**Kick-off: small tracked robot chassis**

School and college workshops run class sets of small floor robots and pay for the repairs themselves. They want a bare tracked chassis, with motors but without electronics, to which pupils add a controller, battery and servo. We plan for 2,000 a year.

- **Size:** at most 225 mm long, 120 mm wide and 75 mm high, up to the controller's screws. Bare mass at most 250 g; payload 250 g.
- **Supply:** 3 V and up to 2.5 A for each side, from 0.1 inch pin headers.
- **Drive:** 0.092 N m in steady work at each track's drive axle. At least 0.07 m/s at that load, and never over 0.12 m/s.
- **Ground:** 15° ramps, a 15 mm door sill, and loose 6 mm cables that must not touch the hull. Indoors, dry, dusty.
- **Abuse:** a track jammed for 5 s at full voltage, and a fall from a 0.7 m bench, without breakage.
- **Must take:**
  - a controller with one hole at a corner and two more 50.8 mm along, at 15.2 and 43.2 mm across;
  - a card computer on two holes 54.5 by 25.5 mm apart;
  - a standard servo, case up to 40.7 x 20.2 mm, screws on 48 x 10 mm;
  - a sensor bracket with an 8.5 mm centre hole and four 2.8 mm holes on a 16.66 mm circle;
  - a battery on 25 mm straps.

  Expect these patterns to change while we sell it.
- **Repair:** a technician changes a track or a motor in 15 minutes with hand tools, without soldering.
- **Cost:** direct cost of 35 euros, with 60,000 euros for tooling.

We have machining, sheet metal, plastics moulding, welding, printing and assembly in house. Outside suppliers cover castings, forgings, rubber, plating, springs, wiring and standard parts.

**Design reasoning**

**What the floor asks**

Bare chassis and payload together may weigh 0.5 kg, or 4.9 N. A 15° ramp takes 4.9 x sin 15° = 1.3 N, so the steady 0.092 N m is the harder demand. The worst case is a jammed track with the motor stalled: everything from pinion to track then sees several times the working load.

For tracks I choose stock hook-together elastomer strips, 16 mm wide with a free pitch of 6.25 mm. A rubber mould of our own would eat tooling money. Fifteen links per turn give 15 x 6.44 = 97 mm of travel, so the speed limits call for roughly 45 to 75 rpm at the drive axle.

**Two motors between two tracks**

A size 130 brushed motor turns at 12,300 rpm free at 3 V and takes 2.1 A stalled. Four stages, 38/8 and three times 42/12, give 203.7:1, or 60 rpm. With one spur stage less the ratio is 58:1 and the robot runs at 0.34 m/s, nearly three times the limit.

The motor stalls at 3.5 mN m. Less a tenth in each stage, that is 0.0035 x 203.7 x 0.9⁴ = 0.47 N m at the axle; leads and cut-out lower it to the 0.45 I size for. The steady 0.092 N m is a fifth of it, which slows the motor by a fifth, to 48 rpm and 0.077 m/s.

Motors across the hull, end to end, need 2 x (2 + 25 + 9.5) = 73 mm. With three 2 mm walls that is 79 mm between the side plates, and 125 mm over the tracks. So the motors lie lengthwise, flat against flat, and a crown gear turns the drive through 90°. The 8-tooth pinion has 5 mm of tooth over a crown face of 1 mm, so the motor's position along its axis is not critical.

All the other gears sit on two lines 13.5 mm apart. The same 42/12 spur gear serves twice on each side, so one mould makes 8,000 a year. Gears are moulded acetal, but for the spur gears' brass pinions; the motor pinion is nylon, which stands being stretched over a plain shaft.

At stall the final gear's teeth carry 450 / 10.5 = 43 N, so I make that gear 5 mm wide. I estimate 52 MPa in its teeth, of the 65 that acetal bears. The 12-tooth pinion that drives it is worse: 0.81 mm thick at the root. If one tooth takes everything at its tip, it sees 6 x 43 x 1.2 / (5 x 0.81²) = 94 MPa. Load sharing should lower that, but only a stall test will tell. Against acetal's 65 MPa I can't build on it, so the spur gears have brass pinions, which bear about 300, with the acetal wheel moulded on. Their cost is to be worked out.

Straight on the 3 mm hexagon shaft, the final gear's 5 mm of acetal would see 450 / (6 x 5 x 0.25) = 60 MPa at the corners, too close to its 65. A brass hub, 10 mm across flats, brings that below 10 MPa.

Each output shaft runs in two flanged brass eyelets, 16.7 mm apart between centres, with the track 23 mm outside the outer one. A jammed track pulls 0.45 / 0.0154, about 30 N. That bends the shaft with 690 N mm, or 245 MPa in drawn C45, and loads the outer eyelet with 71 N, or about 80 N with the push of the final gear's teeth. With the torque's shear the shaft sees up to 290 MPa, of about 500; the eyelet's ABS seat sees 80 / (4 x 3) = 7, of 40. The hexagon's corners rub in the outer eyelet; its wear is to be tested, and may call for a round shaft there. The spur gear on this shaft turns 60 x 3.5² - 60 = 675 rpm faster than the shaft, too much for corners in a brass bore. So the shaft is 3.5 mm round from its inner end to the far side of that gear, and its six flats are milled only beyond.

**Keeping the tracks tight and the hull off the cables**

Three road wheels a side, 40.3 mm apart, put 81 mm of track on the floor. A fourth at that spacing would make the robot 241 mm long. The front idler sits high, so the track rises at 26° and its underside reaches 30 mm, twice the sill.

A sliding idler would add slots and screws on each side. The rubber can do the work: 66 links are 412.5 mm long free and 424.9 mm fitted, a stretch of 3%. I estimate 6 N of tension, to be measured on a sample.

Wheels run free on 3 mm steel axles that pass through both brackets. Stub axles would put the bending from a track 14 mm outboard into 1.5 mm sheet. Push-on caps hold the wheels, with 1 mm of end play per axle. Wheels and caps are moulded ABS, sprockets acetal; 12,000 road wheels and 16,000 caps a year pay for their moulds. Each wheel has a raised band 5.6 mm wide between the track's lugs, with draft running both ways from its middle.

**A frame that can change with the boards**

A moulded hull would need a 200 mm tool, and a change to it with every new board. I use a flat deck and two bent side brackets, all laser cut, so a new hole pattern costs a new file. Polycarbonate chars under a laser; if a trial fails, the deck must be routed.

The deck is 2.5 mm polycarbonate, which takes a fall better than acrylic. The full payload over the servo opening, its weakest place, bends it with about 2.8 MPa. It is 57 mm wide and stays between the tracks, whose upper runs rise past its underside. The brackets are 1.5 mm aluminium, 24 g the pair; steel of that thickness adds 47 g and breaks the mass limit. Their lower edge is 7.5 mm above the floor.

The controller stands on 12.7 mm standoffs. With 25 mm ones the height would be 78 mm.

**Putting it together and mending it**

The gearbox's case is three ABS mouldings with six tapping screws. The gears are open above, and below them only a narrow strip of floor runs along each wall: at 11 mm radius they leave no room for more within the 12 mm half height. So a cover folded from 0.5 mm aluminium closes the gearbox from below. The heads of the two rear tapping screws hold its tabs, which stand between bosses and so can't swing down. Its lower face is 19 mm above the floor. Folded up behind the tail, its corner would reach 2 mm below the tracks' rear run and lift them off the floor at the sill. So it ends 11 mm behind the drive axle, inside the tracks' outline, and behind the gears 5.4 mm spacers leave gaps under 4 mm. The gearbox hangs by one ear under each rear flange, on the screws that also hold deck and bracket. The stall torque alone pries at each ear with 450 / 5 = 90 N; the pull of a jammed lower run nearly doubles that, against about 200 N of clamp.

Gearbox first, then deck, brackets and nose bolts. The nose bolts have hexagon heads, since the idler axle lies 2 mm under them. The gearbox goes in from behind; then come axles, wheels, caps, sprockets and tracks. The brackets must be held at 62 mm over their outer faces while the four screws are tightened, because the screw holes leave them a few tenths of a millimetre of play.

Each motor has two leads ending in a keyed plug; the black one runs through a thermal cut-out, glued under the can. They are stowed in a clip under the deck, which keeps a pull off the solder tabs, and go up through a 13.5 x 3 mm slot in use. To change a motor, slip off the tracks, free the plugs, undo two screws, draw out the gearbox and lift a clip; the motor comes out forwards with the gearbox still screwed together. Spare motors come with leads, pinion and thermal cut-out.

**What holds and what is still open**

- Size: met, 201 x 105 x 66 mm of 225 x 120 x 75.
- Mass: 233 g of 250 by estimate; not shown until weighed.
- Payload: the deck bears it, at 2.8 MPa of about 60. Whether the robot stays level with all of it at the nose or the tail is to be tested.
- Supply: met, 2.1 A at stall, of 2.5.
- Steady torque: met going forward, at a fifth of stall, if the cut-outs stay closed. In reverse the track needs 3.6 N of tension to stay taut, and I estimate that tolerances can leave as little as 4 N before the rubber relaxes; to be tested, and a larger idler fitted if it goes slack.
- Speed: by calculation 0.077 m/s at that load with the cut-out, of at least 0.07, and 0.097 m/s free, of at most 0.12; to be measured, since the margin at load is only a tenth.
- Cables: met for a cable that lies flat, with 7.5 - 6 = 1.5 mm to spare.
- Ramp: the drive has ample pull, 2 x 0.092 / 0.0154 = 12 N for 1.3 N. Grip is to be tested and balance worked out, since motors and gears weigh down the tail and a payload far back could tip it.
- Sill and fall: to be tested. Beyond about 35° nose up, the gearbox's tail meets the floor before the tracks do.
- Jam: to be tested; the sums allow it except at the gearbox's ears. The brass pinions see 94 MPa of about 300. The sprocket's bore sees about 43 MPa; ABS yields at much the same stress, so the sprocket is acetal, which bears 65, and its grip on the shaft is to be tried, like the track's hooks at 30 N. The weak spot is the clamp at the gearbox's ears, with nearly 180 N asked of about 200. Uneven tightening and creep can take that tenth, so the gearbox needs a further fixing, not in the model yet. A longer stall needs a cut-out: 3 x 2.1 = 6.3 W soon makes a motor hot enough to burn a pupil. The controller isn't ours, and a fuse's resistance could eat the tenth in hand on speed, so each motor has a thermal cut-out on its can. At 0.05 ohm and 0.54 A it takes 0.03 V, or 1% of the speed. It opens at 60 °C; whether that comes soon enough in a stall, and never in steady work, is to be tested. It closes again by itself, so pupils must be told to free a jam only with the battery off.
- Dust: to be tested. A pupil's finger would meet 43 N at the teeth, and the cover and the spacers keep it out. Hair and grit can still reach the gears between the spacers and under the deck, so those gaps need closing before release.
- Mounting patterns: met, with one board at a time, and cheap to change. With a servo fitted, the battery must go under the controller, in 12.7 mm of height, on a strap no thicker than the 1.5 mm above the gearbox. AA cells, 14.5 mm thick, need 20 mm standoffs, which make it 73 mm high.
- Repair time: to be tested. No soldering is needed.
- Cost: neither the 35 euros nor the tooling is worked out yet; twelve moulds leave 60,000 / 12 = 5,000 euros for each. Stock tracks, eyelets and motors, the cut frame and the shared spur gear serve it; brass pinions, milled shafts, the cover and the cut-outs add to it.

design.py (build123d, millimetres) builds the pieces and their assembly, and ends with product, the parts list, where each made piece names the folder of its shop programs. Its other words: bodies: what moves as one, the first standing still; joins: how the copies of a body hold; joints: a tree, each at 0 in the pose drawn; couples: gears, screws, belts and cables; rolls: how it runs on the floor; cables: drawn only; order: each copy with the way it comes from, and how far; show: about six seconds of the product at work; along: threaded on before the wire is fixed; in_place: wound, tied or threaded where it sits; carries: the load of its use; yearly: how many are made in a year; spec: the ratings, loads, sizes and flows of such a product; drives: what moves each axis; tools: tool points with their payload; tolerances: datums, sizes and fits that matter, by piece. Part 1 of 2:

FILE: design.py
"""Small tracked rover chassis: deck, two side brackets, twin-motor gearbox, wheels and rubber tracks."""
import math
from itertools import accumulate, pairwise

from build123d import *


# The nose is at -x and the robot's left at -y. Wheels, gears, housings and tracks are drawn with z pointing outward.
DRAFT, BORE_DRAFT = 1, 0.5  # degrees, on moulded walls and in the wheels' bores
SLOPE, BORE_SLOPE = math.tan(math.radians(DRAFT)), math.tan(math.radians(BORE_DRAFT))
LEAD_IN = 0.3  # chamfer of shaft ends and bores

# Deck
DECK_TOP = 48
DECK_T = 2.5
DECK_W = 57
NOSE_X, TAIL_X = -102.5, 96.5
NOSE_W, NOSE_CUT = 31, 6  # width of the blunt nose, length of its slanted corners
NOSE_R, TAIL_R = 7, 2
HOLE_D = 3.2  # clears 4-40 and M3 (ISO 273, fine)
FRONT_BOLT = (-92, 24.5)
REAR_BOLT = (74, 25)
BOARD_LONG, BOARD_ACROSS = 50.8, (15.2, 43.2)  # Arduino Uno and Mega holes, from the one on the rear bolt
COMPUTER_HOLE, COMPUTER_STEP = (91.5, 16.6), (54.5, 25.5)  # Raspberry Pi model B holes
SPARE_HOLE = (-76.3, 24.3)
MOUNT_X, MOUNT_D, MOUNT_PCD, MOUNT_HOLE_D = -91.7, 8.5, 16.66, 2.8  # Lynxmotion SES bracket pattern
SERVO_X, SERVO_BLANK, SERVO_HOLES, SERVO_HOLE_D = -47.5, (41, 20.5), (48, 10), 4.2  # standard servo, case up to 40.7 x 20.2
SERVO_SLIT, SERVO_BRIDGE = 0.15, 7
SERVO_START_D = 1.8  # each slit starts from a small hole in the blank
CABLE_HOLE_D = 2.8  # between the servo's front screws
STRAP_X, STRAP_Y, STRAP_L, SLOT_W = (-50.4, 49.6), 23.6, 28, 2.6
CABLE_SLOT_X, CABLE_SLOT_L, CABLE_SLOT_W = -14.8, 13.5, 3  # passes the motors' plugs
NOSE_SLOT, NOSE_SLOT_L, NOSE_SLOT_W, NOSE_SLOT_R = (-99.4, 9.7), 11.5, 3.4, 1.2

# Standoffs and their 4-40 UNC screws
STANDOFF_AF, STANDOFF_H = 6, 12.7
UNC_D, UNC_PITCH = 2.845, 0.635
UNC_HEAD_D, UNC_KEY = 4.65, 2.38
UNC_SHORT, UNC_LONG = 6.35, 12.7
BUTTON_D, BUTTON_H, BUTTON_KEY = 5.4, 1.5, 1.59  # low heads under the deck clear the gearbox at every board hole
BOARD_GAP = 2.2  # under the heads of the board screws, which are only started until a board is fitted
WASHER = (3.2, 6, 0.5)  # ISO 7092, under each ear of the gearbox

# M3 screws and nuts
M3, M3_PITCH = 3, 0.5
BOLT_L, NUT_AF, NUT_H = 10, 5.5, 2.4
PAN_D, PAN_H = 5.6, 2.4  # a pan head under the right ear
HEX_H = 2  # hexagon heads at the nose, where a spanner reaches in over the idler axle

# Axles and wheels: each wheel runs free between its bracket and a hub cap, which is pushed on the axle's end
TRACK_Y = 44.2  # centre plane of each track
AXLE_D, AXLE_L = 3, 100
ROAD_X, ROAD_STEP, ROAD_Z = 11.2, 40.3, 13
IDLER = (-92.3, 38.4)
DRIVE = (81, 32)
BAND_W = 5.6  # the raised band of each wheel, between the track's lugs
HUB_END, HUB_FACE = -12.9, 1.8  # inner and outer end of each wheel's hub, from the centre plane
HUB_R, EDGE_R = 3, 0.3
WEB_T, RIM_T = 2.2, 1.1
WHEEL_BORE, WHEEL_LAND = 3.2, 7  # runs on the axle; beyond the land it has draft
ROAD_R, ROAD_RIM_R, ROAD_W = 10.6, 9.1, 11
IDLER_R, IDLER_HUB_R = 5.6, 4
HUB_CAP_R, HUB_CAP_TOP, HUB_CAP_GAP = 4, 7, 0.2  # with both caps pushed home, the wheels of an axle have 1 of end play
RING_R, RING_H, DIMPLE_R, DIMPLE_DEEP = 2.4, 0.4, 1.2, 0.25
HUB_CAP_BORE_AF, HUB_CAP_GRIP, HUB_CAP_RIB_L = 3.05, 2.8, 3  # six flats guide it, three crush ribs take about 60 N to push on
SPROCKET_R, SPROCKET_RIM_R, SPROCKET_W = 14.8, 13.3, 11
SPROCKET_TEETH = 15
SPROCKET_PHASE = 180 / SPROCKET_TEETH
TOOTH_ROOT, TOOTH_TIP, TOOTH_H, TOOTH_W = 2.3, 1.1, 1.8, 2.6
SPROCKET_BOSS_R, SPROCKET_NOSE_R, SPROCKET_NOSE = 3.8, 3.2, 7.4
EYE_PCD, EYE_D, EYE_BOSS_D, EYE_BOSS_H, EYE_TAPER, EYE_ANGLE = 15, 2.4, 5.2, 2.8, 8, 30
EYE_RIB_W, EYE_RIB_H = 2.4, 2.5  # from the hub to each eye
SPROCKET_BORE_AF, SPROCKET_GRIP, SPROCKET_RIB_L = 3.05, 2.8, 5  # the hexagon drives, three crush ribs hold it on
SPROCKET_LAND, SPROCKET_MOUTH_D = 8, 4.2
CRUSH_R = 0.25  # a crush rib's radius

# Tracks: each is five flat stock strips of elastomer, hooked end to end and stretched over the wheels
STRIPS = (8, 8, 30, 10, 10)  # links
LINKS = sum(STRIPS)
# Taken as 85 Shore A, a track stretches 1% for 2 N. Fitted, it is 12 mm (3%) longer than free and pulls 6 N. Bearing play and strips 0.7% too long
# leave 4 N; 3.6 N keeps the slack side taut at the rated torque in reverse, and 2 N until the laden track slips on the floor
FREE_PITCH = 6.25  # before it is stretched
TRACK_W, PLATE_T, TREAD_H = 16, 1.2, 1.2
HINGE_W, HINGE_DEEP, NOTCH_DEEP = 0.6, 0.35, 1.4
BAR_AT, BAR_W, BAR_L = 1.5, 1.9, 12.6  # places along a link are measured from its hinge
NUB_W, NUB_L, NUB_H = 1.1, 15, 0.6
WINDOW_AT, WINDOW_L, WINDOW_W = 4.1, 2.8, 3.2
RIB_H, RIB_END_W = 0.95, 1.2
LUG_L, LUG_W, LUG_H, LUG_GAP, LUG_TAPER = 3.6, 2.2, 1.3, 5.9, 14
HOOK_W, HOOK_OUT, HOOK_PRESS = 1.8, 0.4, 0.05  # a hook's ears lie behind the next strip's first bar, and press on its plate
NECK_W, NECK_GAP = 7, 0.2  # the hook's neck passes under that bar
ROOTED = 0.4  # treads and lugs begin this far inside the plate

# Side brackets, from their top face
BRACKET_Y, BRACKET_T, BEND_R = 31, 1.5, 1.5
FLANGE_W, FLANGE_R = 10.5, 2  # under the deck
FRONT_FLANGE, REAR_FLANGE = (-97, -86), (62, 80.5)
KEEL_Z, KEEL = -38, (-29, 53)  # the straight lower edge
CHIN_Z = -9.8
SADDLE_Z, SADDLE = -20, (-44, 48.5)  # the dip in the upper edge
CORNER_R = 4
AXLE_HOLE_D = 3.2

# Gears, module 0.5: 8:38, 12:42, 12:42, 12:42 give 203.7:1
MODULE, PRESSURE_ANGLE, SHIFT, THINNING = 0.5, 20, 0.3, 0.05
MOTOR_TEETH, CROWN_TEETH, SMALL_TEETH, LARGE_TEETH = 8, 38, 12, 42
# Shift, root radius, tip radius and flare of the root. The wheels' long teeth keep the contact ratio over 1 with all play taken up.
TOOTH_FORM = {MOTOR_TEETH: (SHIFT, 1.5, 2.6, 0), SMALL_TEETH: (SHIFT, 2.45, 3.65, 0.04), LARGE_TEETH: (-SHIFT, 9.7, 11, 0.25)}
CENTRES = MODULE * (SMALL_TEETH + LARGE_TEETH) / 2
SPUR_RATIO, CROWN_RATIO = LARGE_TEETH / SMALL_TEETH, CROWN_TEETH / MOTOR_TEETH
GEAR_BORE, GEAR_W, SPUR_L = 3.65, 1.8, 7.3
WHEEL_GRIP = 0.05  # a spur gear's wheel, moulded on its pinion, shrinks by this on the tips of the teeth
DISH_R, DISH_DEEP = (4.4, 8.4), 0.4
CROWN_R, CROWN_DISC, CROWN_TOOTH_H, CROWN_L = (9.2, 10.2), 2.1, 1.15, 8.25  # the teeth stay in contact with the crown 0.3 back
CROWN_TOOTH = ((0.92, 0.38), (1.41, 0.25))  # root and tip width at the inner and the outer radius
PINION_L, PINION_COLLAR, PINION_BORE = 7, 2, 1.93  # 0.07 tight on the motor's plain shaft; the collar ties the teeth's roots
PINION_BORE_BAND = [-0.03, 0.035]  # gauged, so that the widest bore still grips in damp air
FINAL_W, FINAL_L = 5, 6.1
FINAL_FLOOR, FINAL_SOCKET_AF = 1.1, 9.9  # keyed by the hub's hexagon, trapped by the outer eyelet
FINAL_GROOVE_R, FINAL_WEB = (6.9, 8.2), 1.4
CROWN_AT = 2.7  # from the robot's centre plane
END_PLAY = 0.1  # at each thrust face, three to a shaft
GATES, CROWN_GATE_R, SPUR_GATE_R, FINAL_GATE_R = 3, 4.5, 6.4, 6.2  # each gear's pin gates lie in a ring, clear of its thrust faces
GATE_WELL_D, GATE_WELL_DEEP = 2.4, 0.4  # sinks their scars in the final gear, which runs close to the wall

# Gearbox shafts, hubs and eyelets
OUTPUT_AF, OUTPUT_L = 3, 49
OUTPUT_SEAT = (3.5, 12.4)  # diameter and length of the round inner end, on which the first spur gear runs
OUTPUT_STOP = 1  # the floor of its seat in the centre wall: it sets the sprocket's plane, and takes the push that fits it
OUTPUT_RING = (2.7, 0.8, 2.4)  # a groove that the sprocket's ribs creep into: diameter, width, far edge from the outer end
COUNTER_D, COUNTER_L, COUNTER_SEAT_D, COUNTER_SEAT_Z = 3.5, 41, 3.6, 20.6
GEAR_HUB_AF, GEAR_HUB_L, GEAR_HUB_BORE, SET_SCREW_L = 10, 4.5, 3.5, 3  # the screw lies sunk under the final gear
EYELET_D, EYELET_BORE, EYELET_L, EYELET_FLANGE_D, EYELET_FLANGE_T = 4, 3.6, 3, 5.6, 0.25
EYELET_SEAT_D, SHAFT_CLEAR_D = 3.95, 3.8  # an eyelet is pressed in; a gear or spacer traps its flange
SPACER_D, SPIGOT_D, SPIGOT_L, SPACER_GROOVE, SPACER_WEB = 5.4, 3.45, 3, (6.5, 1.6), 1.4  # thick enough to keep fingers off the gears
TONGUE_L, TONGUE_W, TONGUE_PLAY, TONGUE_LEAD = 1.8, 3, 0.2, 0.8  # one tongue stands in the centre wall, the other finds the outer eyelet

# Motors, size 130, with their leads and plugs
MOTOR_D, MOTOR_FLAT, MOTOR_L, CAP_L = 20, 15, 25, 5
MOTOR_BOSS, CAP_BOSS = (6, 1.6), (10, 2)
MOTOR_SHAFT_D, MOTOR_SHAFT_OUT = 2, 9.5
TAB_SPREAD, TAB = 9.4, (1.6, 2, 0.4)
CAP_KEY = (0.6, 2, 1.5)  # two keys of the end cap lie in notches of the can
CAP_NOTCH, CAP_NOTCH_SPREAD = (4, 2.5, 1.5), 8  # in the cap's rim
MOTOR_X, MOTOR_Y = -30, 7.55  # front face from the output shaft; axis from the centre plane
MOTOR_RPM, WORKING_TORQUE = 12300, 0.092  # free at 3 V; N m at each sprocket
LEAD_D = 1.2
CUTOUT, CUTOUT_BED = (20, 7.5, 4), 1  # a thermal cut-out under each can, and the adhesive that fills the can's curve
PLUG, PLUG_PITCH = (14, 7.6, 2.54), 2.54  # for a 0.1 inch pin header, three ways, of which one is blanked as a key
PLUG_X, PLUG_Y = 5, 9.7  # wire end and middle way, as stowed
LEAD_LANES, LEAD_TURN_X = (2.1, 0.7), -44  # each lead is about 150 long: forward through the clip, round, and back through it
LEAD_CLIP_X, LEAD_CLIP, LEAD_CLIP_ARM = -1, (8, 30, 2), (6, 28, 1)  # stuck under the deck, it takes a pull off the motors' tabs

# Gearbox housings: x from the output shaft, y up, z from the centre plane
BOX_H, BOX_Z, PLATE_WALL = 12, 21.5, 1.8  # half height, half width
BOX_TAIL = ((14.2, BOX_H), (17.8, 0), (14.2, -BOX_H))
BOX_TAIL_R = 3
CENTRE_WALL = 2.2
COLLAR_X, OPENING_X, SHOULDER_X = -39, -21, -19.5
BULKHEAD_T, SEAT_GAP = 1.5, 0.1
NOSE_Z, SCREW_SEAT_Z, POCKET = 15, 14.4, (-29, -23)  # the end of the tail screw's boss, the nose screws' seat, and that seat's length
COLLAR_BEVEL = (7.2, 11)  # y where it meets the cheek, z where it meets the top
CHEEK_X, CHEEK_Y = -48, (7, 3.4)
CLIP_W, CLIP_T, CLIP_STEP, CLIP_NOSE = 6, 2.3, 1.6, 3.4
CLIP_BARB, CLIP_PLAY, CLIP_UNDERCUT = 1.2, 0.1, 0.15  # the barb bears with its tip, so a knock can't cam it open
FLOOR_T, FLOOR_GAP, FLOOR_NOTCH = 1.4, (5.5, 16.5), 9  # the notch clears the final gear
PAD_R, PAD_W = (6, 10), 1.5  # a rib behind the crown gear keeps it from tilting away from the pinion; the gates' scars pass inside it
BOSS_R, OUTPUT_BOSS_R, OUTER_BOSS_Z = 3, 3.7, 24
INNER_BOSS_Z, SPARE_BOSS_Z = 6, (5.4, 16.8)
SPARE_SHAFTS = ((11.6, 8.4), (14.3, 0))  # spare seats, idle in this chassis: their spacers brace the tail and fence in the gears
NOSE_SCREWS, TAIL_SCREW = ((-26, 8.6), (-26, -8.6)), (11.6, -8.7)
TAPPING_D, TAPPING_L, TAPPING_HEAD_D, PILOT_D, SCREW_CLEAR_D = 2.9, 13, 5.5, 2.45, 3.1
PINS, PIN_D, PIN_L, PIN_BOSS_R = ((-22, 9.9), (-22, -9.9)), 1.5, 2, 1.8
BOSS_WEB = 2  # joins each nose screw's boss fully to the bulkhead, the wall and the pin's boss
EAR_T, EAR_BASE, EAR_R = 3, 11.5, 3
COVER_T, COVER_R, COVER_CORNER_R = 0.5, 0.5, 1  # the gear cover's sheet, inner bends and corners
COVER_X = (-23, 11)  # from under the collar to the tail screws' bosses, inside the tracks' outline
COVER_TAB = (7, 2)  # width and upper end of each tab, which stands between the bosses of the output and a spare shaft

# Worked out
DECK_UNDER = DECK_TOP - DECK_T
FLANGE_UNDER = DECK_UNDER - BRACKET_T
ROAD_AXLES = [(ROAD_X + k * ROAD_STEP, ROAD_Z) for k in (-1, 0, 1)]
BOARD_HOLES = [(REAR_BOLT[0] - BOARD_LONG, y - REAR_BOLT[1]) for y in BOARD_ACROSS]
STANDOFFS = [*BOARD_HOLES, (REAR_BOLT[0], -REAR_BOLT[1])]
NOSE_BOLTS = [(FRONT_BOLT[0], -FRONT_BOLT[1]), FRONT_BOLT]
SERVO_START = (SERVO_X - SERVO_BLANK[0] / 2 + SERVO_START_D / 2, SERVO_BRIDGE / 2 + SERVO_START_D / 2)
AXLE_HOLES = [(x, z - DECK_UNDER) for x, z in (IDLER, *ROAD_AXLES)]
BORE_FLOOR = AXLE_L / 2 - TRACK_Y
BOX_INSIDE = BOX_Z - PLATE_WALL
CHEEK_Z = MOTOR_Y + MOTOR_FLAT / 2 + SEAT_GAP
CHEEK_OUT = CHEEK_Z + PLATE_WALL
CLIP_X = MOTOR_X - MOTOR_L
CUTOUT_X = DRIVE[0] + COLLAR_X - 0.5 - CUTOUT[0]  # its front end, where its leads come out
TAB_OUT = (MOTOR_FLAT + TAB[1]) / 2
PLUG_Z = DECK_UNDER - LEAD_CLIP[2] - LEAD_D / 2
EAR_X = REAR_BOLT[0] - DRIVE[0]
FIRST_AT = INNER_BOSS_Z + EYELET_FLANGE_T + END_PLAY
SECOND_AT = CROWN_AT + CROWN_L + END_PLAY
GEAR_HUB_AT = FIRST_AT + SPUR_L + END_PLAY
FINAL_AT = GEAR_HUB_AT + GEAR_HUB_L + FINAL_FLOOR  # its flat side; the socket opens inward
SET_SCREW_AT = GEAR_HUB_L / 2
OUTPUT_AT = OUTPUT_STOP + 2 * END_PLAY
HOOK_AT = BAR_AT + (BAR_W + HOOK_W) / 2
HOOK_END = HOOK_AT + HOOK_W / 2
STRIP_JOINTS = [links - 1 for links in accumulate(STRIPS)]
SPACER_L = SPARE_BOSS_Z[1] - SPARE_BOSS_Z[0] - 2 * EYELET_FLANGE_T - 3 * END_PLAY
UP = (Align.CENTER, Align.CENTER, Align.MIN)
DOWN = (Align.CENTER, Align.CENTER, Align.MAX)


def both_sides(*points):
    return [(x, side * y) for x, y in points for side in (-1, 1)]


def polar(radius, angle):
    return Vector(radius * math.cos(angle), radius * math.sin(angle))


def outline(points, plane=Plane.XY):
    """A straight-sided sketch."""
    with BuildSketch(plane) as sketch:
        with BuildLine():
            Polyline(*points, close=True)
        make_face()
    return sketch.sketch


def discs(places, radius, z):
    with BuildSketch(Plane.XY.offset(z)) as sketch:
        with Locations(*places):
            Circle(radius)
    return sketch.sketch


def hexagon(across_flats, z=0):
    with BuildSketch(Plane.XY.offset(z)) as sketch:
        RegularPolygon(across_flats / 2, 6, major_radius=False)
    return sketch.sketch


def mouths(places, diameter, z, way):
    """The lead-ins of bores that open at z; way is 1 where they open upward, -1 downward."""
    with BuildPart() as cones:
        with Locations(*(Plane((x, y, z), z_dir=(0, 0, way)) for x, y in places)):
            Cone(diameter / 2 - LEAD_IN, diameter / 2 + LEAD_IN, 2 * LEAD_IN, align=DOWN)
    return cones.part


# ---------------------------------------------------------------- frame


def deck_plan():
    """The deck with its holes and slots, before the servo blank is slit."""
    with BuildSketch() as plan:
        Polygon((NOSE_X, -NOSE_W / 2), (NOSE_X + NOSE_CUT, -DECK_W / 2), (TAIL_X, -DECK_W / 2),
                (TAIL_X, DECK_W / 2), (NOSE_X + NOSE_CUT, DECK_W / 2), (NOSE_X, NOSE_W / 2), align=None)
        fillet(plan.vertices().filter_by_position(Axis.X, NOSE_X, 0), NOSE_R)
        fillet(plan.vertices().group_by(Axis.X)[-1], TAIL_R)
        with Locations(*both_sides(FRONT_BOLT, REAR_BOLT, SPARE_HOLE, COMPUTER_HOLE, *BOARD_HOLES), Vector(COMPUTER_HOLE) - Vector(COMPUTER_STEP)):
            Circle(HOLE_D / 2, mode=Mode.SUBTRACT)
        with Locations((MOUNT_X, 0)):
            Circle(MOUNT_D / 2, mode=Mode.SUBTRACT)
            with PolarLocations(MOUNT_PCD / 2, 4):
                Circle(MOUNT_HOLE_D / 2, mode=Mode.SUBTRACT)
        with Locations((SERVO_X, 0)):
            with GridLocations(*SERVO_HOLES, 2, 2):
                Circle(SERVO_HOLE_D / 2, mode=Mode.SUBTRACT)
            with Locations((-SERVO_HOLES[0] / 2, 0)):
                Circle(CABLE_HOLE_D / 2, mode=Mode.SUBTRACT)
        with Locations(*both_sides(SERVO_START)):
            Circle(SERVO_START_D / 2, mode=Mode.SUBTRACT)
        with Locations(*both_sides(*((x, STRAP_Y) for x in STRAP_X))):
            SlotOverall(STRAP_L, SLOT_W, mode=Mode.SUBTRACT)
        with Locations((CABLE_SLOT_X, 0)):
            SlotOverall(CABLE_SLOT_L, CABLE_SLOT_W, mode=Mode.SUBTRACT)
        with Locations(*both_sides(NOSE_SLOT)):
            RectangleRounded(NOSE_SLOT_W, NOSE_SLOT_L, NOSE_SLOT_R, mode=Mode.SUBTRACT)
    return plan.sketch


def servo_slit(side):
    front, back, edge = SERVO_X - SERVO_BLANK[0] / 2, SERVO_X + SERVO_BLANK[0] / 2, SERVO_BLANK[1] / 2
    return [Vector(x, side * y) for x, y in (SERVO_START, (front, SERVO_START[1]), (front, edge), (back, edge), (back, SERVO_BRIDGE / 2))]


def make_deck():
    with BuildPart() as deck:
        extrude(deck_plan(), DECK_T)
        with BuildSketch():  # the servo blank hangs on a bridge at each end
            for side in (-1, 1):
                for a, b in pairwise(servo_slit(side)):
                    with Locations((a + b) / 2):
                        Rectangle(abs(b.X - a.X) + SERVO_SLIT, abs(b.Y - a.Y) + SERVO_SLIT)
        extrude(amount=DECK_T, mode=Mode.SUBTRACT)
    return deck.part


def bracket_profile(top, holes, plane=Plane.XY):
    """A side bracket with its axle holes; its two flanges reach up to top."""
    bend = -BEND_R - BRACKET_T
    with BuildSketch(plane) as profile:
        Polygon((FRONT_FLANGE[0], top), (FRONT_FLANGE[0], CHIN_Z), (KEEL[0], KEEL_Z), (KEEL[1], KEEL_Z),
                (REAR_FLANGE[1], bend), (REAR_FLANGE[1], top), (REAR_FLANGE[0], top), (REAR_FLANGE[0], bend),
                (SADDLE[1], SADDLE_Z), (SADDLE[0], SADDLE_Z), (FRONT_FLANGE[1], bend), (FRONT_FLANGE[1], top), align=None)
        fillet(profile.vertices().filter_by_position(Axis.Y, KEEL_Z, CHIN_Z), CORNER_R)
        with Locations(*holes):
            Circle(AXLE_HOLE_D / 2, mode=Mode.SUBTRACT)
    return profile.sketch


def make_left_bracket():
    with BuildPart() as bracket:
        with BuildSketch(Plane.YZ) as section:
            Polygon((0, 0), (0, KEEL_Z), (BRACKET_T, KEEL_Z), (BRACKET_T, -BRACKET_T), (FLANGE_W, -BRACKET_T), (FLANGE_W, 0), align=None)
            fillet(section.vertices().sort_by_distance((BRACKET_T, -BRACKET_T))[0], BEND_R)
            fillet(section.vertices().sort_by_distance((0, 0))[0], BEND_R + BRACKET_T)
        extrude(amount=-NOSE_X, both=True)
        extrude(bracket_profile(0, AXLE_HOLES, Plane.XZ), -FLANGE_W, mode=Mode.INTERSECT)
        fillet(bracket.edges().filter_by(Axis.Z).group_by(Axis.Y)[-1], FLANGE_R)
        with Locations(*((x, BRACKET_Y - y) for x, y in (FRONT_BOLT, REAR_BOLT))):
            Hole(HOLE_D / 2, BRACKET_T)
    return bracket.part


def make_right_bracket():
    with BuildPart() as bracket:
        mirror(make_left_bracket(), Plane.XZ)
    return bracket.part


# ---------------------------------------------------------------- running gear


def round_shaft(diameter, length):
    with BuildPart() as shaft:
        Cylinder(diameter / 2, length, align=UP)
        chamfer(shaft.edges().filter_by(GeomType.CIRCLE), LEAD_IN)
    return shaft.part


def make_axle():
    return round_shaft(AXLE_D, AXLE_L)


def rim_section(band_r, rim_r, width, hub_r):
    """The outer half of a wheel's section, from the band's middle in to the hub."""
    band, half, web = BAND_W / 2, width / 2, WEB_T / 2
    return [(band_r, 0), (band_r - band * SLOPE, band), (rim_r, band), (rim_r - (half - band) * SLOPE, half),
            (rim_r - RIM_T, half), (rim_r - RIM_T - (half - web) * SLOPE, web), (hub_r, web)]


def wheel_bore():
    """A running bore right through the hub, with a lead-in at each end."""
    bore, land = WHEEL_BORE / 2, HUB_FACE - WHEEL_LAND
    mouth = bore + (land - HUB_END) * BORE_SLOPE
    return [(bore + LEAD_IN, HUB_FACE), (bore, HUB_FACE - LEAD_IN), (bore, land), (mouth, HUB_END + LEAD_IN), (mouth + LEAD_IN, HUB_END)]


def crush_ribs(floor, grip, length):
    """Three ribs along a blind bore; grip is the diameter between their crests."""
    with BuildPart() as ribs:
        with BuildSketch(Plane.XY.offset(floor)):
            with PolarLocations(grip / 2 + CRUSH_R, 3, 90):
                Circle(CRUSH_R)
        extrude(amount=-length)
    return ribs.part


def make_road_wheel():
    outer = rim_section(ROAD_R, ROAD_RIM_R, ROAD_W, HUB_R + HUB_FACE * SLOPE)
    inner = [(r, -z) for r, z in rim_section(ROAD_R, ROAD_RIM_R, ROAD_W, HUB_R - HUB_END * SLOPE)]
    with BuildPart() as wheel:
        revolve(outline([*outer, (HUB_R, HUB_FACE), *wheel_bore(), (HUB_R, HUB_END), *inner[:0:-1]], Plane.XZ), Axis.Z)
        fillet([edge for edge in wheel.edges().filter_by(GeomType.CIRCLE) if HUB_R + 0.1 < edge.radius < ROAD_R - 0.01], EDGE_R)
    return wheel.part


def make_idler():
    band, recess = BAND_W / 2, HUB_CAP_R + LEAD_IN
    with BuildPart() as idler:
        revolve(outline([(IDLER_R, 0), (IDLER_R - band * SLOPE, band), (recess + 0.1, band), (recess, HUB_FACE), *wheel_bore(),
                         (IDLER_HUB_R + (HUB_END + band) * SLOPE, HUB_END), (IDLER_HUB_R, -band), (IDLER_R - band * SLOPE, -band)], Plane.XZ), Axis.Z)
        fillet([edge for edge in idler.edges().filter_by(GeomType.CIRCLE) if HUB_R < edge.radius < IDLER_R - 0.01], EDGE_R)
    return idler.part


def make_hub_cap():
    foot, shoulder = HUB_FACE + HUB_CAP_GAP, HUB_CAP_TOP - RING_H
    with BuildPart() as cap:
        revolve(outline([(HUB_CAP_R, foot), (HUB_CAP_R - (shoulder - foot) * SLOPE, shoulder), (RING_R, shoulder), (RING_R - 0.1, HUB_CAP_TOP),
                         (DIMPLE_R, HUB_CAP_TOP), (DIMPLE_R - 0.1, HUB_CAP_TOP - DIMPLE_DEEP), (0, HUB_CAP_TOP - DIMPLE_DEEP),
                         (0, foot)], Plane.XZ), Axis.Z)
        fillet([edge for edge in cap.edges().filter_by(GeomType.CIRCLE) if RING_R + 0.1 < edge.radius < HUB_CAP_R - 0.01], EDGE_R)
        extrude(hexagon(HUB_CAP_BORE_AF, foot), BORE_FLOOR - foot, mode=Mode.SUBTRACT)
        add(mouths([(0, 0)], HUB_CAP_BORE_AF + LEAD_IN, foot, -1), mode=Mode.SUBTRACT)
        add(crush_ribs(BORE_FLOOR, HUB_CAP_GRIP, HUB_CAP_RIB_L))
    return cap.part


def make_sprocket():
    band, web = BAND_W / 2, WEB_T / 2
    outer = rim_section(SPROCKET_R, SPROCKET_RIM_R, SPROCKET_W, SPROCKET_BOSS_R)
    inner = [(0, HUB_END), (HUB_R, HUB_END), (SPROCKET_BOSS_R, -web), (SPROCKET_RIM_R - band * SLOPE, -web),
             (SPROCKET_RIM_R, -band), (SPROCKET_R - band * SLOPE, -band)]
    eyes = [polar(EYE_PCD / 2, math.radians(EYE_ANGLE + 90 * k)) for k in range(4)]
    shaft_end = OUTPUT_AT + OUTPUT_L - TRACK_Y
    with BuildPart() as sprocket:
        revolve(outline([*outer, (SPROCKET_NOSE_R, SPROCKET_NOSE), (0, SPROCKET_NOSE), *inner], Plane.XZ), Axis.Z)
        fillet([edge for edge in sprocket.edges().filter_by(GeomType.CIRCLE) if HUB_R + 0.1 < edge.radius < SPROCKET_R - 0.01], EDGE_R)
        with BuildSketch():
            with PolarLocations(SPROCKET_R - ROOTED, SPROCKET_TEETH, SPROCKET_PHASE):
                Polygon((0, -TOOTH_ROOT / 2), (ROOTED, -TOOTH_ROOT / 2), (ROOTED + TOOTH_H, -TOOTH_TIP / 2),
                        (ROOTED + TOOTH_H, TOOTH_TIP / 2), (ROOTED, TOOTH_ROOT / 2), (0, TOOTH_ROOT / 2), align=None)
        extrude(amount=TOOTH_W / 2, both=True)
        extrude(discs(eyes, EYE_BOSS_D / 2, 0), EYE_BOSS_H, taper=EYE_TAPER)
        with BuildSketch():
            with PolarLocations(HUB_R, len(eyes), EYE_ANGLE):
                Rectangle(EYE_PCD / 2 - HUB_R, EYE_RIB_W, align=(Align.MIN, Align.CENTER))
        extrude(amount=EYE_RIB_H, taper=EYE_TAPER)
        extrude(discs(eyes, EYE_D / 2, 0), EYE_BOSS_H, both=True, taper=-DRAFT, mode=Mode.SUBTRACT)
        extrude(hexagon(SPROCKET_BORE_AF, shaft_end), -SPROCKET_LAND, mode=Mode.SUBTRACT)
        extrude(hexagon(SPROCKET_BORE_AF, shaft_end - SPROCKET_LAND), HUB_END, taper=-BORE_DRAFT, mode=Mode.SUBTRACT)
        with Locations((0, 0, HUB_END)):
            Cone(SPROCKET_MOUTH_D / 2, 0, SPROCKET_MOUTH_D / 2, align=UP, mode=Mode.SUBTRACT)
        add(crush_ribs(shaft_end, SPROCKET_GRIP, SPROCKET_RIB_L))
    return sprocket.part


# The wheels that the track wraps, in the order in which its links run, and the outward direction of the run after each.
WRAPPED = [(Vector(IDLER), IDLER_R), (Vector(DRIVE), SPROCKET_R), (Vector(ROAD_AXLES[2]), ROAD_R), (Vector(ROAD_AXLES[0]), ROAD_R)]
RUNS = list(zip(WRAPPED, WRAPPED[1:] + WRAPPED[:1]))
FACING = [math.atan2((b - a).Y, (b - a).X) + math.acos((ra - rb) / (b - a).length) for (a, ra), (b, rb) in RUNS]
STRAIGHTS = [math.sqrt((b - a).length ** 2 - (ra - rb) ** 2) for (a, ra), (b, rb) in RUNS]
WRAPS = [(a - b) % math.tau for a, b in zip(FACING, FACING[1:] + FACING[:1])]
ARCS = [wrap * (radius + PLATE_T / 2) for wrap, (_, (_, radius)) in zip(WRAPS, RUNS)]
LOOP = sum(STRAIGHTS) + sum(ARCS)
LINK_PITCH = LOOP / LINKS
# Along the top run, from the idler to the first hinge: the sprocket's teeth stand in the windows.
FIRST_LINK = (STRAIGHTS[0] + (FACING[0] - math.radians(SPROCKET_PHASE)) * (SPROCKET_R + PLATE_T / 2) - WINDOW_AT) % LINK_PITCH


def track_outline(offset):
    """All that lies within offset of the track's inner face."""
    with BuildSketch() as sketch:
        with BuildLine():
            for ((a, ra), (b, rb)), facing, wrap in zip(RUNS, FACING, WRAPS):
                Line(a + polar(ra + offset, facing), b + polar(rb + offset, facing))
                ThreePointArc(*(b + polar(rb + offset, facing - wrap * part) for part in (0, 0.5, 1)))
        make_face()
    return sketch.sketch


def on_track(along, height):
    """A plane on the track, height above its inner face: x runs with the links, z points outward."""
    along %= LOOP
    for ((a, ra), (b, rb)), facing, straight, arc in zip(RUNS, FACING, STRAIGHTS, ARCS):
        if along <= straight:
            point = a + polar(ra + height, facing) + polar(along, facing - math.pi / 2)
            break
        if along <= straight + arc:
            facing -= (along - straight) / (rb + PLATE_T / 2)
            point = b + polar(rb + height, facing)
            break
        along -= straight + arc
    return Plane(point, polar(1, facing - math.pi / 2), polar(1, facing))


def cross_bar():
    """A link's bar, stepped down at its ends."""
    with BuildPart() as bar:
        Box(BAR_W, BAR_L, ROOTED + TREAD_H, align=UP)
        Box(NUB_W, NUB_L, ROOTED + NUB_H, align=UP)
    return bar.part


def window_ribs():
    """A slanted rib on each side of the window, from the bar to the next hinge."""
    front, back, inner = -WINDOW_L / 2 - ROOTED * 2, WINDOW_L / 2, WINDOW_W / 2 + 0.1
    with BuildPart() as ribs:
        extrude(outline([(front, inner), (back, inner), (back, inner + RIB_END_W), (front, BAR_L / 2 - 0.1)]), ROOTED + RIB_H)
        mirror(about=Plane.XZ)
    return ribs.part


def hook_ears():
    """They rise from the neck on each side of the window, and reach out over the next strip's plate."""
    length = (TRACK_W - WINDOW_W) / 2 + HOOK_OUT
    with BuildPart() as ears:
        with GridLocations(0, WINDOW_W + length, 1, 2):
            Box(HOOK_W, length, TREAD_H - HOOK_PRESS, align=UP)
    return ears.part


def hook_neck(gap=0.0):
    """From a strip's last hinge to the back of its ears; with a gap, the eye that takes it."""
    with BuildSketch() as neck:
        with Locations((-HINGE_W, 0)):
            Rectangle(HINGE_W + HOOK_END + gap, NECK_W + 2 * gap, align=(Align.MIN, Align.CENTER))
    return neck.sketch


def joint_seam():
    """The gap between two strips that are hooked together."""
    with BuildPart() as seam:
        with BuildSketch():
            Rectangle(HINGE_W, 2 * TRACK_W)
            add(hook_neck(NECK_GAP))
            with Locations((-HINGE_W / 2, 0)):
                Rectangle(HINGE_W, TRACK_W, align=(Align.MAX, Align.CENTER), mode=Mode.SUBTRACT)
            add(hook_neck(), mode=Mode.SUBTRACT)
        extrude(amount=2 * PLATE_T, both=True)
    return seam.part


def guide_lugs():
    with BuildPart() as lugs:
        with BuildSketch():
            with GridLocations(0, LUG_GAP + LUG_W, 1, 2):
                Rectangle(LUG_L, LUG_W)
        extrude(amount=-ROOTED - LUG_H, taper=LUG_TAPER)
    return lugs.part


def window():
    with BuildPart() as cut:
        Box(WINDOW_L, WINDOW_W, 2 * PLATE_T)
    return cut.part


def hinge_cut():
    """The groove between two links, notched through at both edges."""
    with BuildPart() as cut:
        Box(HINGE_W, TRACK_W, PLATE_T, align=UP)
        with GridLocations(0, TRACK_W, 1, 2):
            Box(HINGE_W, 2 * NOTCH_DEEP, 2 * PLATE_T)
    return cut.part


def on_links(feature, links, at, height):
    return [solid.moved(on_track(FIRST_LINK + link * LINK_PITCH + at, height).location) for link in links for solid in feature.solids()]


def make_track():
    """The five strips as fitted. Where they bear on each other they are drawn as one"""
    root, every = PLATE_T - ROOTED, range(LINKS)
    plain = [link for link in every if link not in STRIP_JOINTS]
    cuts = on_links(window(), every, WINDOW_AT, PLATE_T / 2) + on_links(hinge_cut(), plain, 0, PLATE_T - HINGE_DEEP)
    seams = on_links(joint_seam().moved(Pos(-HOOK_AT, 0)), STRIP_JOINTS, HOOK_AT, 0)
    treads = on_links(cross_bar(), every, BAR_AT, root) + on_links(window_ribs(), plain, WINDOW_AT, root)
    lugs = on_links(guide_lugs(), plain, FREE_PITCH / 2, ROOTED)
    ears = on_links(hook_ears(), STRIP_JOINTS, HOOK_AT, PLATE_T - HOOK_PRESS)
    with BuildPart() as track:
        extrude(track_outline(PLATE_T), TRACK_W / 2, both=True)
        extrude(track_outline(0), TRACK_W / 2, both=True, mode=Mode.SUBTRACT)
        add(cuts + seams, mode=Mode.SUBTRACT)
        add(treads + lugs + ears)
    return track.part


# ---------------------------------------------------------------- gears and shafts


def gear_outline(teeth, z=0, turn=0.0):
    """Involute teeth; the first lies on +x, turned by that part of a pitch."""
    angle, pitch_r = math.radians(PRESSURE_ANGLE), MODULE * teeth / 2
    shift, root_r, tip_r, flare = TOOTH_FORM[teeth]
    base_r, foot_r = pitch_r * math.cos(angle), root_r - 0.2
    thickness = MODULE * (math.pi / 2 + 2 * shift * math.tan(angle)) - THINNING

    def half(radius):
        roll = math.acos(min(base_r / radius, 1))
        return thickness / (2 * pitch_r) + (math.tan(angle) - angle) - (math.tan(roll) - roll)

    flank = (base_r, base_r + 0.4 * (tip_r - base_r), tip_r)
    with BuildSketch() as tooth:
        with BuildLine():
            for side in (-1, 1):
                ThreePointArc(*(polar(r, side * half(r)) for r in flank))
            ThreePointArc(*(polar(tip_r, side * half(tip_r)) for side in (-1, 0, 1)))
            foot = half(base_r) + flare / foot_r
            Polyline(polar(base_r, -half(base_r)), polar(foot_r, -foot), polar(foot_r, foot), polar(base_r, half(base_r)))
        make_face()
    with BuildSketch(Plane.XY.offset(z)) as sketch:
        Circle(root_r)
        with PolarLocations(0, teeth, turn * 360 / teeth):
            add(tooth.sketch)
    return sketch.sketch


def dish(face_z, way):
    """The section of the shallow ring that thins a gear's web; way is 1 into a lower face, -1 into an upper."""
    floor = face_z + way * DISH_DEEP
    return outline([(DISH_R[0], face_z), (DISH_R[1], face_z), (DISH_R[1] - DISH_DEEP, floor), (DISH_R[0] + DISH_DEEP, floor)], Plane.XZ)


def gate_places(radius):
    """In the final gear they lie behind the flats of the socket."""
    return [polar(radius, math.pi / 2 + k * math.tau / GATES) for k in range(GATES)]


def make_pinion():
    with BuildPart() as pinion:
        Cylinder(TOOTH_FORM[MOTOR_TEETH][2] + 0.1, PINION_COLLAR, align=UP)
        extrude(gear_outline(MOTOR_TEETH, PINION_COLLAR), PINION_L - PINION_COLLAR)
        Hole(PINION_BORE / 2)
        add(mouths([(0, 0)], PINION_BORE, 0, -1), mode=Mode.SUBTRACT)
    return pinion.part


def crown_tooth():
    with BuildPart() as tooth:
        for radius, (root, tip) in zip(CROWN_R, CROWN_TOOTH):
            with BuildSketch(Plane.YZ.offset(radius - 0.1)):
                Polygon((-root / 2, 0), (root / 2, 0), (tip / 2, CROWN_TOOTH_H), (-tip / 2, CROWN_TOOTH_H), align=None)
        loft(ruled=True)
    return tooth.part


def make_crown_gear():
    with BuildPart() as gear:
        Cylinder(CROWN_R[1], CROWN_DISC, align=UP)
        revolve(dish(CROWN_DISC, -1), Axis.Z, mode=Mode.SUBTRACT)
        tooth = crown_tooth()
        with Locations((0, 0, CROWN_DISC)):
            with PolarLocations(0, CROWN_TEETH, 180 / CROWN_TEETH):
                add(tooth)
        extrude(gear_outline(SMALL_TEETH, CROWN_DISC), CROWN_L - CROWN_DISC)
        Hole(GEAR_BORE / 2)
        add(mouths([(0, 0)], GEAR_BORE, 0, -1), mode=Mode.SUBTRACT)
    return gear.part


def make_spur_gear():
    with BuildPart() as gear:
        extrude(gear_outline(LARGE_TEETH, turn=0.5), GEAR_W)
        revolve(dish(0, 1), Axis.Z, mode=Mode.SUBTRACT)
        revolve(dish(GEAR_W, -1), Axis.Z, mode=Mode.SUBTRACT)
        with BuildSketch():
            add(gear_outline(SMALL_TEETH))
            Circle(TOOTH_FORM[SMALL_TEETH][2] - WHEEL_GRIP, mode=Mode.INTERSECT)
        extrude(amount=GEAR_W, mode=Mode.SUBTRACT)
    return gear.part


def make_spur_pinion():
    """Its teeth run its full length; the spur gear's wheel is moulded round one end."""
    with BuildPart() as pinion:
        extrude(gear_outline(SMALL_TEETH), SPUR_L)
        Hole(GEAR_BORE / 2)
        add(mouths([(0, 0)], GEAR_BORE, 0, -1), mode=Mode.SUBTRACT)
    return pinion.part


def make_final_gear():
    (inner, outer), teeth_at, deep = FINAL_GROOVE_R, FINAL_L - FINAL_W, (FINAL_W - FINAL_WEB) / 2
    with BuildPart() as gear:
        extrude(gear_outline(LARGE_TEETH, teeth_at, turn=0.5), FINAL_W)
        for face, floor in ((teeth_at, teeth_at + deep), (FINAL_L, FINAL_L - deep)):
            revolve(outline([(inner, face), (outer, face), (outer - 0.1, floor), (inner + 0.1, floor)], Plane.XZ), Axis.Z, mode=Mode.SUBTRACT)
        Cone(inner - 0.1, inner, teeth_at, align=UP)
        extrude(discs(gate_places(FINAL_GATE_R), GATE_WELL_D / 2, 0), GATE_WELL_DEEP, taper=DRAFT, mode=Mode.SUBTRACT)
        extrude(hexagon(FINAL_SOCKET_AF, FINAL_FLOOR), FINAL_L, mode=Mode.SUBTRACT)
        loft([hexagon(FINAL_SOCKET_AF, FINAL_L - LEAD_IN), hexagon(FINAL_SOCKET_AF + 2 * LEAD_IN, FINAL_L)], ruled=True, mode=Mode.SUBTRACT)
        Hole(GEAR_BORE / 2)
        add(mouths([(0, 0)], GEAR_BORE, FINAL_FLOOR, 1), mode=Mode.SUBTRACT)
    return gear.part


def make_gear_hub():
    end = GEAR_HUB_AF / 2 - LEAD_IN
    with BuildPart() as hub:
        extrude(hexagon(GEAR_HUB_AF), GEAR_HUB_L)
        Hole(GEAR_HUB_BORE / 2)
        chamfer(hub.edges().filter_by(GeomType.CIRCLE), LEAD_IN)
        Cone(end + GEAR_HUB_L, end, GEAR_HUB_L, align=UP, mode=Mode.INTERSECT)  # leads the final gear on
        with BuildSketch(Plane.XZ):
            with Locations((0, SET_SCREW_AT)):
                Circle(M3 / 2)
        extrude(amount=-GEAR_HUB_AF, mode=Mode.SUBTRACT)
    return hub.part


def make_output_shaft():
    corner, end = OUTPUT_AF / math.sqrt(3), OUTPUT_AF / 2 - LEAD_IN / 2
    run = corner + LEAD_IN - end
    with BuildPart() as shaft:
        extrude(hexagon(OUTPUT_AF), OUTPUT_L)
        Cylinder(OUTPUT_SEAT[0] / 2, OUTPUT_SEAT[1], align=UP)
        revolve(outline([(0, 0), (end, 0), (end + run, run), (end + run, OUTPUT_L - run), (end, OUTPUT_L), (0, OUTPUT_L)], Plane.XZ),
                Axis.Z, mode=Mode.INTERSECT)
        with BuildSketch(Plane.XY.offset(OUTPUT_L - OUTPUT_RING[2])):
            Circle(OUTPUT_AF)
            Circle(OUTPUT_RING[0] / 2, mode=Mode.SUBTRACT)
        extrude(amount=OUTPUT_RING[1], mode=Mode.SUBTRACT)
    return shaft.part


def make_countershaft():
    return round_shaft(COUNTER_D, COUNTER_L)


# ---------------------------------------------------------------- gearbox housings


def housing_outline(front_x, z):
    with BuildSketch(Plane.XY.offset(z)) as sketch:
        Polygon((front_x, BOX_H), (front_x, -BOX_H), *BOX_TAIL[::-1], align=None)
        fillet(sketch.vertices().filter_by_position(Axis.X, 0, BOX_Z), BOX_TAIL_R)
    return sketch.sketch


def panel(x0, x1, y0, y1, z):
    with BuildSketch(Plane.XY.offset(z)) as sketch:
        with Locations(((x0 + x1) / 2, (y0 + y1) / 2)):
            Rectangle(abs(x1 - x0), abs(y1 - y0))
    return sketch.sketch


def motor_section(grow, plane):
    with BuildSketch(plane) as sketch:
        Circle(MOTOR_D / 2 + grow)
        Rectangle(2 * MOTOR_D, MOTOR_FLAT + 2 * grow, mode=Mode.INTERSECT)
    return sketch.sketch


MOTOR_FACE = Plane((MOTOR_X, 0, MOTOR_Y), (0, 1, 0), (1, 0, 0))
# The side housing's outer face, seen from above.
SIDE_FACE = [(SHOULDER_X, BOX_Z), (POCKET[1], NOSE_Z + 1), (POCKET[1] - 0.1, SCREW_SEAT_Z), (POCKET[0], SCREW_SEAT_Z), (POCKET[0] - 0.2, CHEEK_OUT)]


def collar_bevel(side):
    """What the slanted face takes off the motor's collar."""
    with BuildPart() as bevel:
        loft([panel(COLLAR_X - 0.5, MOTOR_X - 0.6, side * BOX_H, side * (BOX_H + 4), COLLAR_BEVEL[1]),
              panel(COLLAR_X - 1, MOTOR_X - 0.5, side * COLLAR_BEVEL[0], side * (BOX_H + 5), CHEEK_OUT)], ruled=True)
    return bevel.part


def motor_pocket():
    """The room for a motor, with draft on the face that it stands on."""
    with BuildPart() as pocket:
        extrude(motor_section(SEAT_GAP, MOTOR_FACE), MOTOR_L, both=True)
        split(bisect_by=Plane((MOTOR_X, 0, CHEEK_Z), z_dir=(1, 0, SLOPE)), keep=Keep.BOTTOM)
    return pocket.part


def ear():
    """The lug by which the gearbox hangs under a bracket's flange."""
    with BuildPart() as lug:
        with BuildSketch(Plane.XZ.offset(-BOX_H)):
            with Locations((EAR_X, REAR_BOLT[1])):
                Circle(EAR_R)
            Polygon((EAR_X - EAR_BASE / 2, BOX_Z), (EAR_X + EAR_BASE / 2, BOX_Z),
                    *(Vector(EAR_X, REAR_BOLT[1]) + polar(EAR_R, math.radians(a)) for a in (35, 145)), align=None)
        extrude(amount=EAR_T)
        extrude(panel(EAR_X - EAR_BASE, EAR_X + EAR_BASE, BOX_H - EAR_T, BOX_H, BOX_Z), EAR_BASE, taper=DRAFT, mode=Mode.INTERSECT)
    return lug.part


def ear_slot():
    """The slot widens in through the wall, so that the mould's core can form it."""
    half = HOLE_D / 2
    with BuildPart() as slot:
        with BuildSketch(Plane.XZ.offset(-BOX_H)):
            with Locations((EAR_X, REAR_BOLT[1])):
                Circle(half)
                Trapezoid(HOLE_D + 2 * EAR_BASE * SLOPE, EAR_BASE, 90 - DRAFT, align=(Align.CENTER, Align.MAX))
        extrude(amount=EAR_T)
    return slot.part


def boss_webs(z):
    with BuildSketch(Plane.XY.offset(z)) as webs:
        start = MOTOR_X + BULKHEAD_T / 2
        with Locations(*both_sides((start, BOX_H - PLATE_WALL))):
            Rectangle(PINS[0][0] - start, BOSS_WEB, align=(Align.MIN, Align.CENTER))
    return webs.sketch


def make_centre_housing():
    inside = BOX_H - PLATE_WALL
    bearings = (([(0, 0)], INNER_BOSS_Z), (SPARE_SHAFTS, SPARE_BOSS_Z[0]))
    with BuildPart() as housing:
        extrude(panel(COLLAR_X, OPENING_X, -BOX_H, BOX_H, 0), MOTOR_Y, taper=DRAFT)
        extrude(panel(COLLAR_X - 1, MOTOR_X, -inside, inside, 0), MOTOR_Y, taper=-DRAFT, mode=Mode.SUBTRACT)
        extrude(panel(MOTOR_X + BULKHEAD_T, 0, -inside, inside, 0), MOTOR_Y, taper=-DRAFT, mode=Mode.SUBTRACT)
        extrude(housing_outline(MOTOR_X + BULKHEAD_T / 2, 0), CENTRE_WALL / 2, taper=DRAFT)
        extrude(panel(OPENING_X - 1, TAIL_SCREW[0], -BOX_H, FLOOR_T - BOX_H, 0), FLOOR_GAP[0], taper=DRAFT)
        extrude(discs(NOSE_SCREWS, BOSS_R, 0), MOTOR_Y, taper=DRAFT)
        extrude(discs(PINS, PIN_BOSS_R, 0), MOTOR_Y, taper=DRAFT)
        extrude(boss_webs(0), MOTOR_Y)
        extrude(discs([TAIL_SCREW], BOSS_R, 0), NOSE_Z, taper=DRAFT)
        for places, height in bearings:
            extrude(discs(places, BOSS_R, 0), height, taper=DRAFT)
            extrude(discs(places, EYELET_SEAT_D / 2, height), -EYELET_L, mode=Mode.SUBTRACT)
            add(mouths(places, EYELET_SEAT_D, height, 1), mode=Mode.SUBTRACT)
        extrude(discs([(0, 0)], EYELET_SEAT_D / 2, INNER_BOSS_Z - EYELET_L), OUTPUT_STOP + EYELET_L - INNER_BOSS_Z, taper=DRAFT, mode=Mode.SUBTRACT)
        with BuildSketch():
            with Locations(*SPARE_SHAFTS):
                Rectangle(SPACER_WEB + TONGUE_PLAY, TONGUE_W + TONGUE_PLAY)
        extrude(amount=SPARE_BOSS_Z[0], taper=-DRAFT, mode=Mode.SUBTRACT)
        extrude(discs([(-CENTRES, 0)], BOSS_R, 0), CROWN_AT - END_PLAY, taper=DRAFT)
        extrude(panel(-CENTRES - PAD_R[1], -CENTRES - PAD_R[0], -PAD_W / 2, PAD_W / 2, 0), CROWN_AT - END_PLAY, taper=DRAFT)
        with BuildSketch(MOTOR_FACE):  # half of the seat for the motor's boss
            Circle(MOTOR_BOSS[0] / 2 + SEAT_GAP / 2)
        extrude(amount=BULKHEAD_T + 1, both=True, mode=Mode.SUBTRACT)
        extrude(discs([(-CENTRES, 0)], COUNTER_SEAT_D / 2, 0), CROWN_AT, mode=Mode.SUBTRACT)
        extrude(discs(NOSE_SCREWS, PILOT_D / 2, MOTOR_Y), -MOTOR_Y, taper=DRAFT, mode=Mode.SUBTRACT)
        extrude(discs([TAIL_SCREW], PILOT_D / 2, NOSE_Z), -NOSE_Z, taper=DRAFT, mode=Mode.SUBTRACT)
        extrude(discs(PINS, PIN_D / 2 + SEAT_GAP, MOTOR_Y), -PIN_L - 0.5, mode=Mode.SUBTRACT)
        add([mouths([(-CENTRES, 0)], COUNTER_SEAT_D, CROWN_AT - END_PLAY, 1), mouths(PINS, PIN_D + 2 * SEAT_GAP, MOTOR_Y, 1),
             mouths(NOSE_SCREWS, PILOT_D, MOTOR_Y, 1), mouths([TAIL_SCREW], PILOT_D, NOSE_Z, 1)], mode=Mode.SUBTRACT)
        mirror(about=Plane.XY)
    return housing.part

def make_left_housing():
    inside, nose_in = BOX_H - PLATE_WALL, NOSE_Z - PLATE_WALL
    far, depth = 2 * BOX_H, BOX_Z - MOTOR_Y
    clip_in, clip_out = CHEEK_Z + CLIP_STEP, CHEEK_Z + CLIP_STEP + CLIP_T
    barb, tip = CLIP_X - CLIP_PLAY, CHEEK_Z - SEAT_GAP - CLIP_BARB
    thrust = SECOND_AT + SPUR_L + END_PLAY
    with BuildPart() as housing:
        extrude(housing_outline(COLLAR_X, BOX_Z), -depth, taper=DRAFT)
        # rooms for the gears, the pinion and the motor
        extrude(outline([(far, 0), (far, BOX_INSIDE), (SHOULDER_X + 1.2, BOX_INSIDE), (OPENING_X + 1, NOSE_Z),
                         (OPENING_X + 0.2, NOSE_Z), (OPENING_X - 0.1, 0)], Plane.XZ), far, both=True, mode=Mode.SUBTRACT)
        extrude(panel(MOTOR_X + BULKHEAD_T + SEAT_GAP, 0, -inside + SEAT_GAP, inside - SEAT_GAP, nose_in), -depth, taper=-DRAFT, mode=Mode.SUBTRACT)
        add(motor_pocket(), mode=Mode.SUBTRACT)
        with BuildSketch(MOTOR_FACE):
            Circle(MOTOR_BOSS[0] / 2 + SEAT_GAP / 2)
        extrude(amount=BULKHEAD_T + 1, mode=Mode.SUBTRACT)
        extrude(panel(OPENING_X - 0.5, TAIL_SCREW[0], 2 * SEAT_GAP - BOX_H, FLOOR_T - BOX_H, BOX_INSIDE), FLOOR_GAP[1] - BOX_INSIDE, taper=DRAFT)
        extrude(panel(-FLOOR_NOTCH / 2, FLOOR_NOTCH / 2, -BOX_H, 0, BOX_INSIDE), -depth, taper=-DRAFT, mode=Mode.SUBTRACT)
        # bosses
        extrude(discs(NOSE_SCREWS, BOSS_R, nose_in), MOTOR_Y - nose_in, taper=DRAFT)
        extrude(discs(PINS, PIN_BOSS_R, NOSE_Z), MOTOR_Y - NOSE_Z, taper=DRAFT)
        extrude(boss_webs(nose_in), MOTOR_Y - nose_in)
        extrude(discs(PINS, PIN_D / 2, MOTOR_Y), -PIN_L, taper=DRAFT)
        chamfer(housing.edges().group_by(Axis.Z)[0], LEAD_IN)
        extrude(discs([TAIL_SCREW], BOSS_R, BOX_INSIDE), NOSE_Z - BOX_INSIDE, taper=DRAFT)
        extrude(discs([(-CENTRES, 0)], BOSS_R, BOX_INSIDE), thrust - BOX_INSIDE, taper=DRAFT)
        extrude(discs(SPARE_SHAFTS, BOSS_R, BOX_INSIDE), SPARE_BOSS_Z[1] - BOX_INSIDE, taper=DRAFT)
        extrude(discs(SPARE_SHAFTS, BOSS_R, BOX_Z), OUTER_BOSS_Z - BOX_Z, taper=DRAFT)
        extrude(discs([(0, 0)], OUTPUT_BOSS_R, BOX_Z), OUTER_BOSS_Z - BOX_Z, taper=DRAFT)
        extrude(discs(SPARE_SHAFTS, SHAFT_CLEAR_D / 2, BOX_Z), EYELET_L, both=True, taper=-DRAFT, mode=Mode.SUBTRACT)
        extrude(discs(SPARE_SHAFTS, EYELET_SEAT_D / 2, SPARE_BOSS_Z[1]), EYELET_L, mode=Mode.SUBTRACT)
        extrude(discs([(0, 0)], EYELET_SEAT_D / 2, BOX_INSIDE), OUTER_BOSS_Z - BOX_INSIDE, mode=Mode.SUBTRACT)
        extrude(discs([(-CENTRES, 0)], COUNTER_SEAT_D / 2, 0), COUNTER_SEAT_Z, mode=Mode.SUBTRACT)
        extrude(discs(NOSE_SCREWS, SCREW_CLEAR_D / 2, SCREW_SEAT_Z), -depth, taper=-DRAFT, mode=Mode.SUBTRACT)
        extrude(discs([TAIL_SCREW], SCREW_CLEAR_D / 2, BOX_Z), -depth, taper=-DRAFT, mode=Mode.SUBTRACT)
        add([mouths(SPARE_SHAFTS, EYELET_SEAT_D, SPARE_BOSS_Z[1], -1), mouths([(0, 0)], EYELET_SEAT_D, BOX_INSIDE, -1),
             mouths([(-CENTRES, 0)], COUNTER_SEAT_D, thrust, -1)], mode=Mode.SUBTRACT)
        # outer face and ear
        extrude(outline([*SIDE_FACE, (CHEEK_X, CHEEK_OUT), (CHEEK_X, far), (SHOULDER_X, far)], Plane.XZ), far, both=True, mode=Mode.SUBTRACT)
        add([collar_bevel(1), collar_bevel(-1)], mode=Mode.SUBTRACT)
        add(ear())
        add(ear_slot(), mode=Mode.SUBTRACT)
        # cheek, and the clip that catches behind the motor's end cap
        extrude(outline([(COLLAR_X + 1, -CHEEK_Y[0]), (COLLAR_X + 1, CHEEK_Y[0]), (CHEEK_X, CHEEK_Y[1]), (CHEEK_X, -CHEEK_Y[1])],
                        Plane.XY.offset(CHEEK_Z)), PLATE_WALL, dir=(0, 0, 1))
        extrude(outline([(CHEEK_X + CLIP_T, CHEEK_OUT), (CHEEK_X + CLIP_T - 0.2, clip_out), (barb - CLIP_NOSE / 2, clip_out), (barb - CLIP_NOSE, CHEEK_OUT),
                         (barb - CLIP_NOSE, clip_in), (barb - CLIP_NOSE + 0.1, CHEEK_Z + 0.4), (barb - 0.8, tip), (barb, tip), (barb - CLIP_UNDERCUT, clip_in),
                         (CHEEK_X, clip_in)], Plane.XZ), CLIP_W / 2, both=True)
    return housing.part


def make_right_housing():
    with BuildPart() as housing:
        mirror(make_left_housing(), Plane.XZ)
    return housing.part


def make_gear_cover():
    """A sheet under the gears, with a tab turned up on each side and held by the tail screw's head."""
    (front, back), (tab_w, tab_top) = COVER_X, COVER_TAB
    floor, outside = -BOX_H - COVER_R, BOX_Z + COVER_T
    with BuildPart() as cover:
        with BuildSketch(Plane((back - tab_w / 2, 0, 0), (0, 0, 1), (-1, 0, 0))) as fold:
            Polygon((BOX_INSIDE, floor), (BOX_INSIDE, floor - COVER_T), (outside, floor - COVER_T),
                    (outside, tab_top), (BOX_Z, tab_top), (BOX_Z, floor), align=None)
            fillet(fold.vertices().sort_by_distance((BOX_Z, floor))[0], COVER_R)
            fillet(fold.vertices().sort_by_distance((outside, floor - COVER_T))[0], COVER_R + COVER_T)
        extrude(amount=tab_w / 2, both=True)
        fillet(cover.edges().filter_by(Axis.Z).group_by(Axis.Y)[-1], COVER_CORNER_R)
        extrude(panel(front, back, floor - COVER_T, floor, 0), BOX_Z - 2 * COVER_R)
        extrude(discs([TAIL_SCREW], BOSS_R, BOX_Z), COVER_T)
        extrude(discs([TAIL_SCREW], SCREW_CLEAR_D / 2, BOX_INSIDE), BOX_Z, mode=Mode.SUBTRACT)
        mirror(about=Plane.XY)
    return cover.part


def make_spacer():
    """It lies along x, and goes in either way round."""
    with BuildPart() as spacer:
        Cylinder(SPIGOT_D / 2, SPACER_L + 2 * SPIGOT_L, rotation=(0, 90, 0))
        chamfer(spacer.edges().filter_by(GeomType.CIRCLE), LEAD_IN)
        Cylinder(SPACER_D / 2, SPACER_L, rotation=(0, 90, 0))
        with BuildSketch() as tongues:
            Rectangle(SPACER_L + 2 * (SPIGOT_L + TONGUE_L), TONGUE_W)
            chamfer(tongues.vertices(), TONGUE_LEAD)
        extrude(amount=SPACER_WEB / 2, both=True)
        with BuildSketch(Plane.XY.offset(SPACER_WEB / 2), Plane.XY.reverse().offset(SPACER_WEB / 2)):
            RectangleRounded(*SPACER_GROOVE, 0.5)
        extrude(amount=SPACER_D, taper=-DRAFT, mode=Mode.SUBTRACT)
    return spacer.part


# ---------------------------------------------------------------- bought parts


def cap_keys():
    with BuildPart() as keys:
        with GridLocations(MOTOR_D - CAP_KEY[0], 0, 2, 1):
            Box(*CAP_KEY, align=UP)
    return keys.part
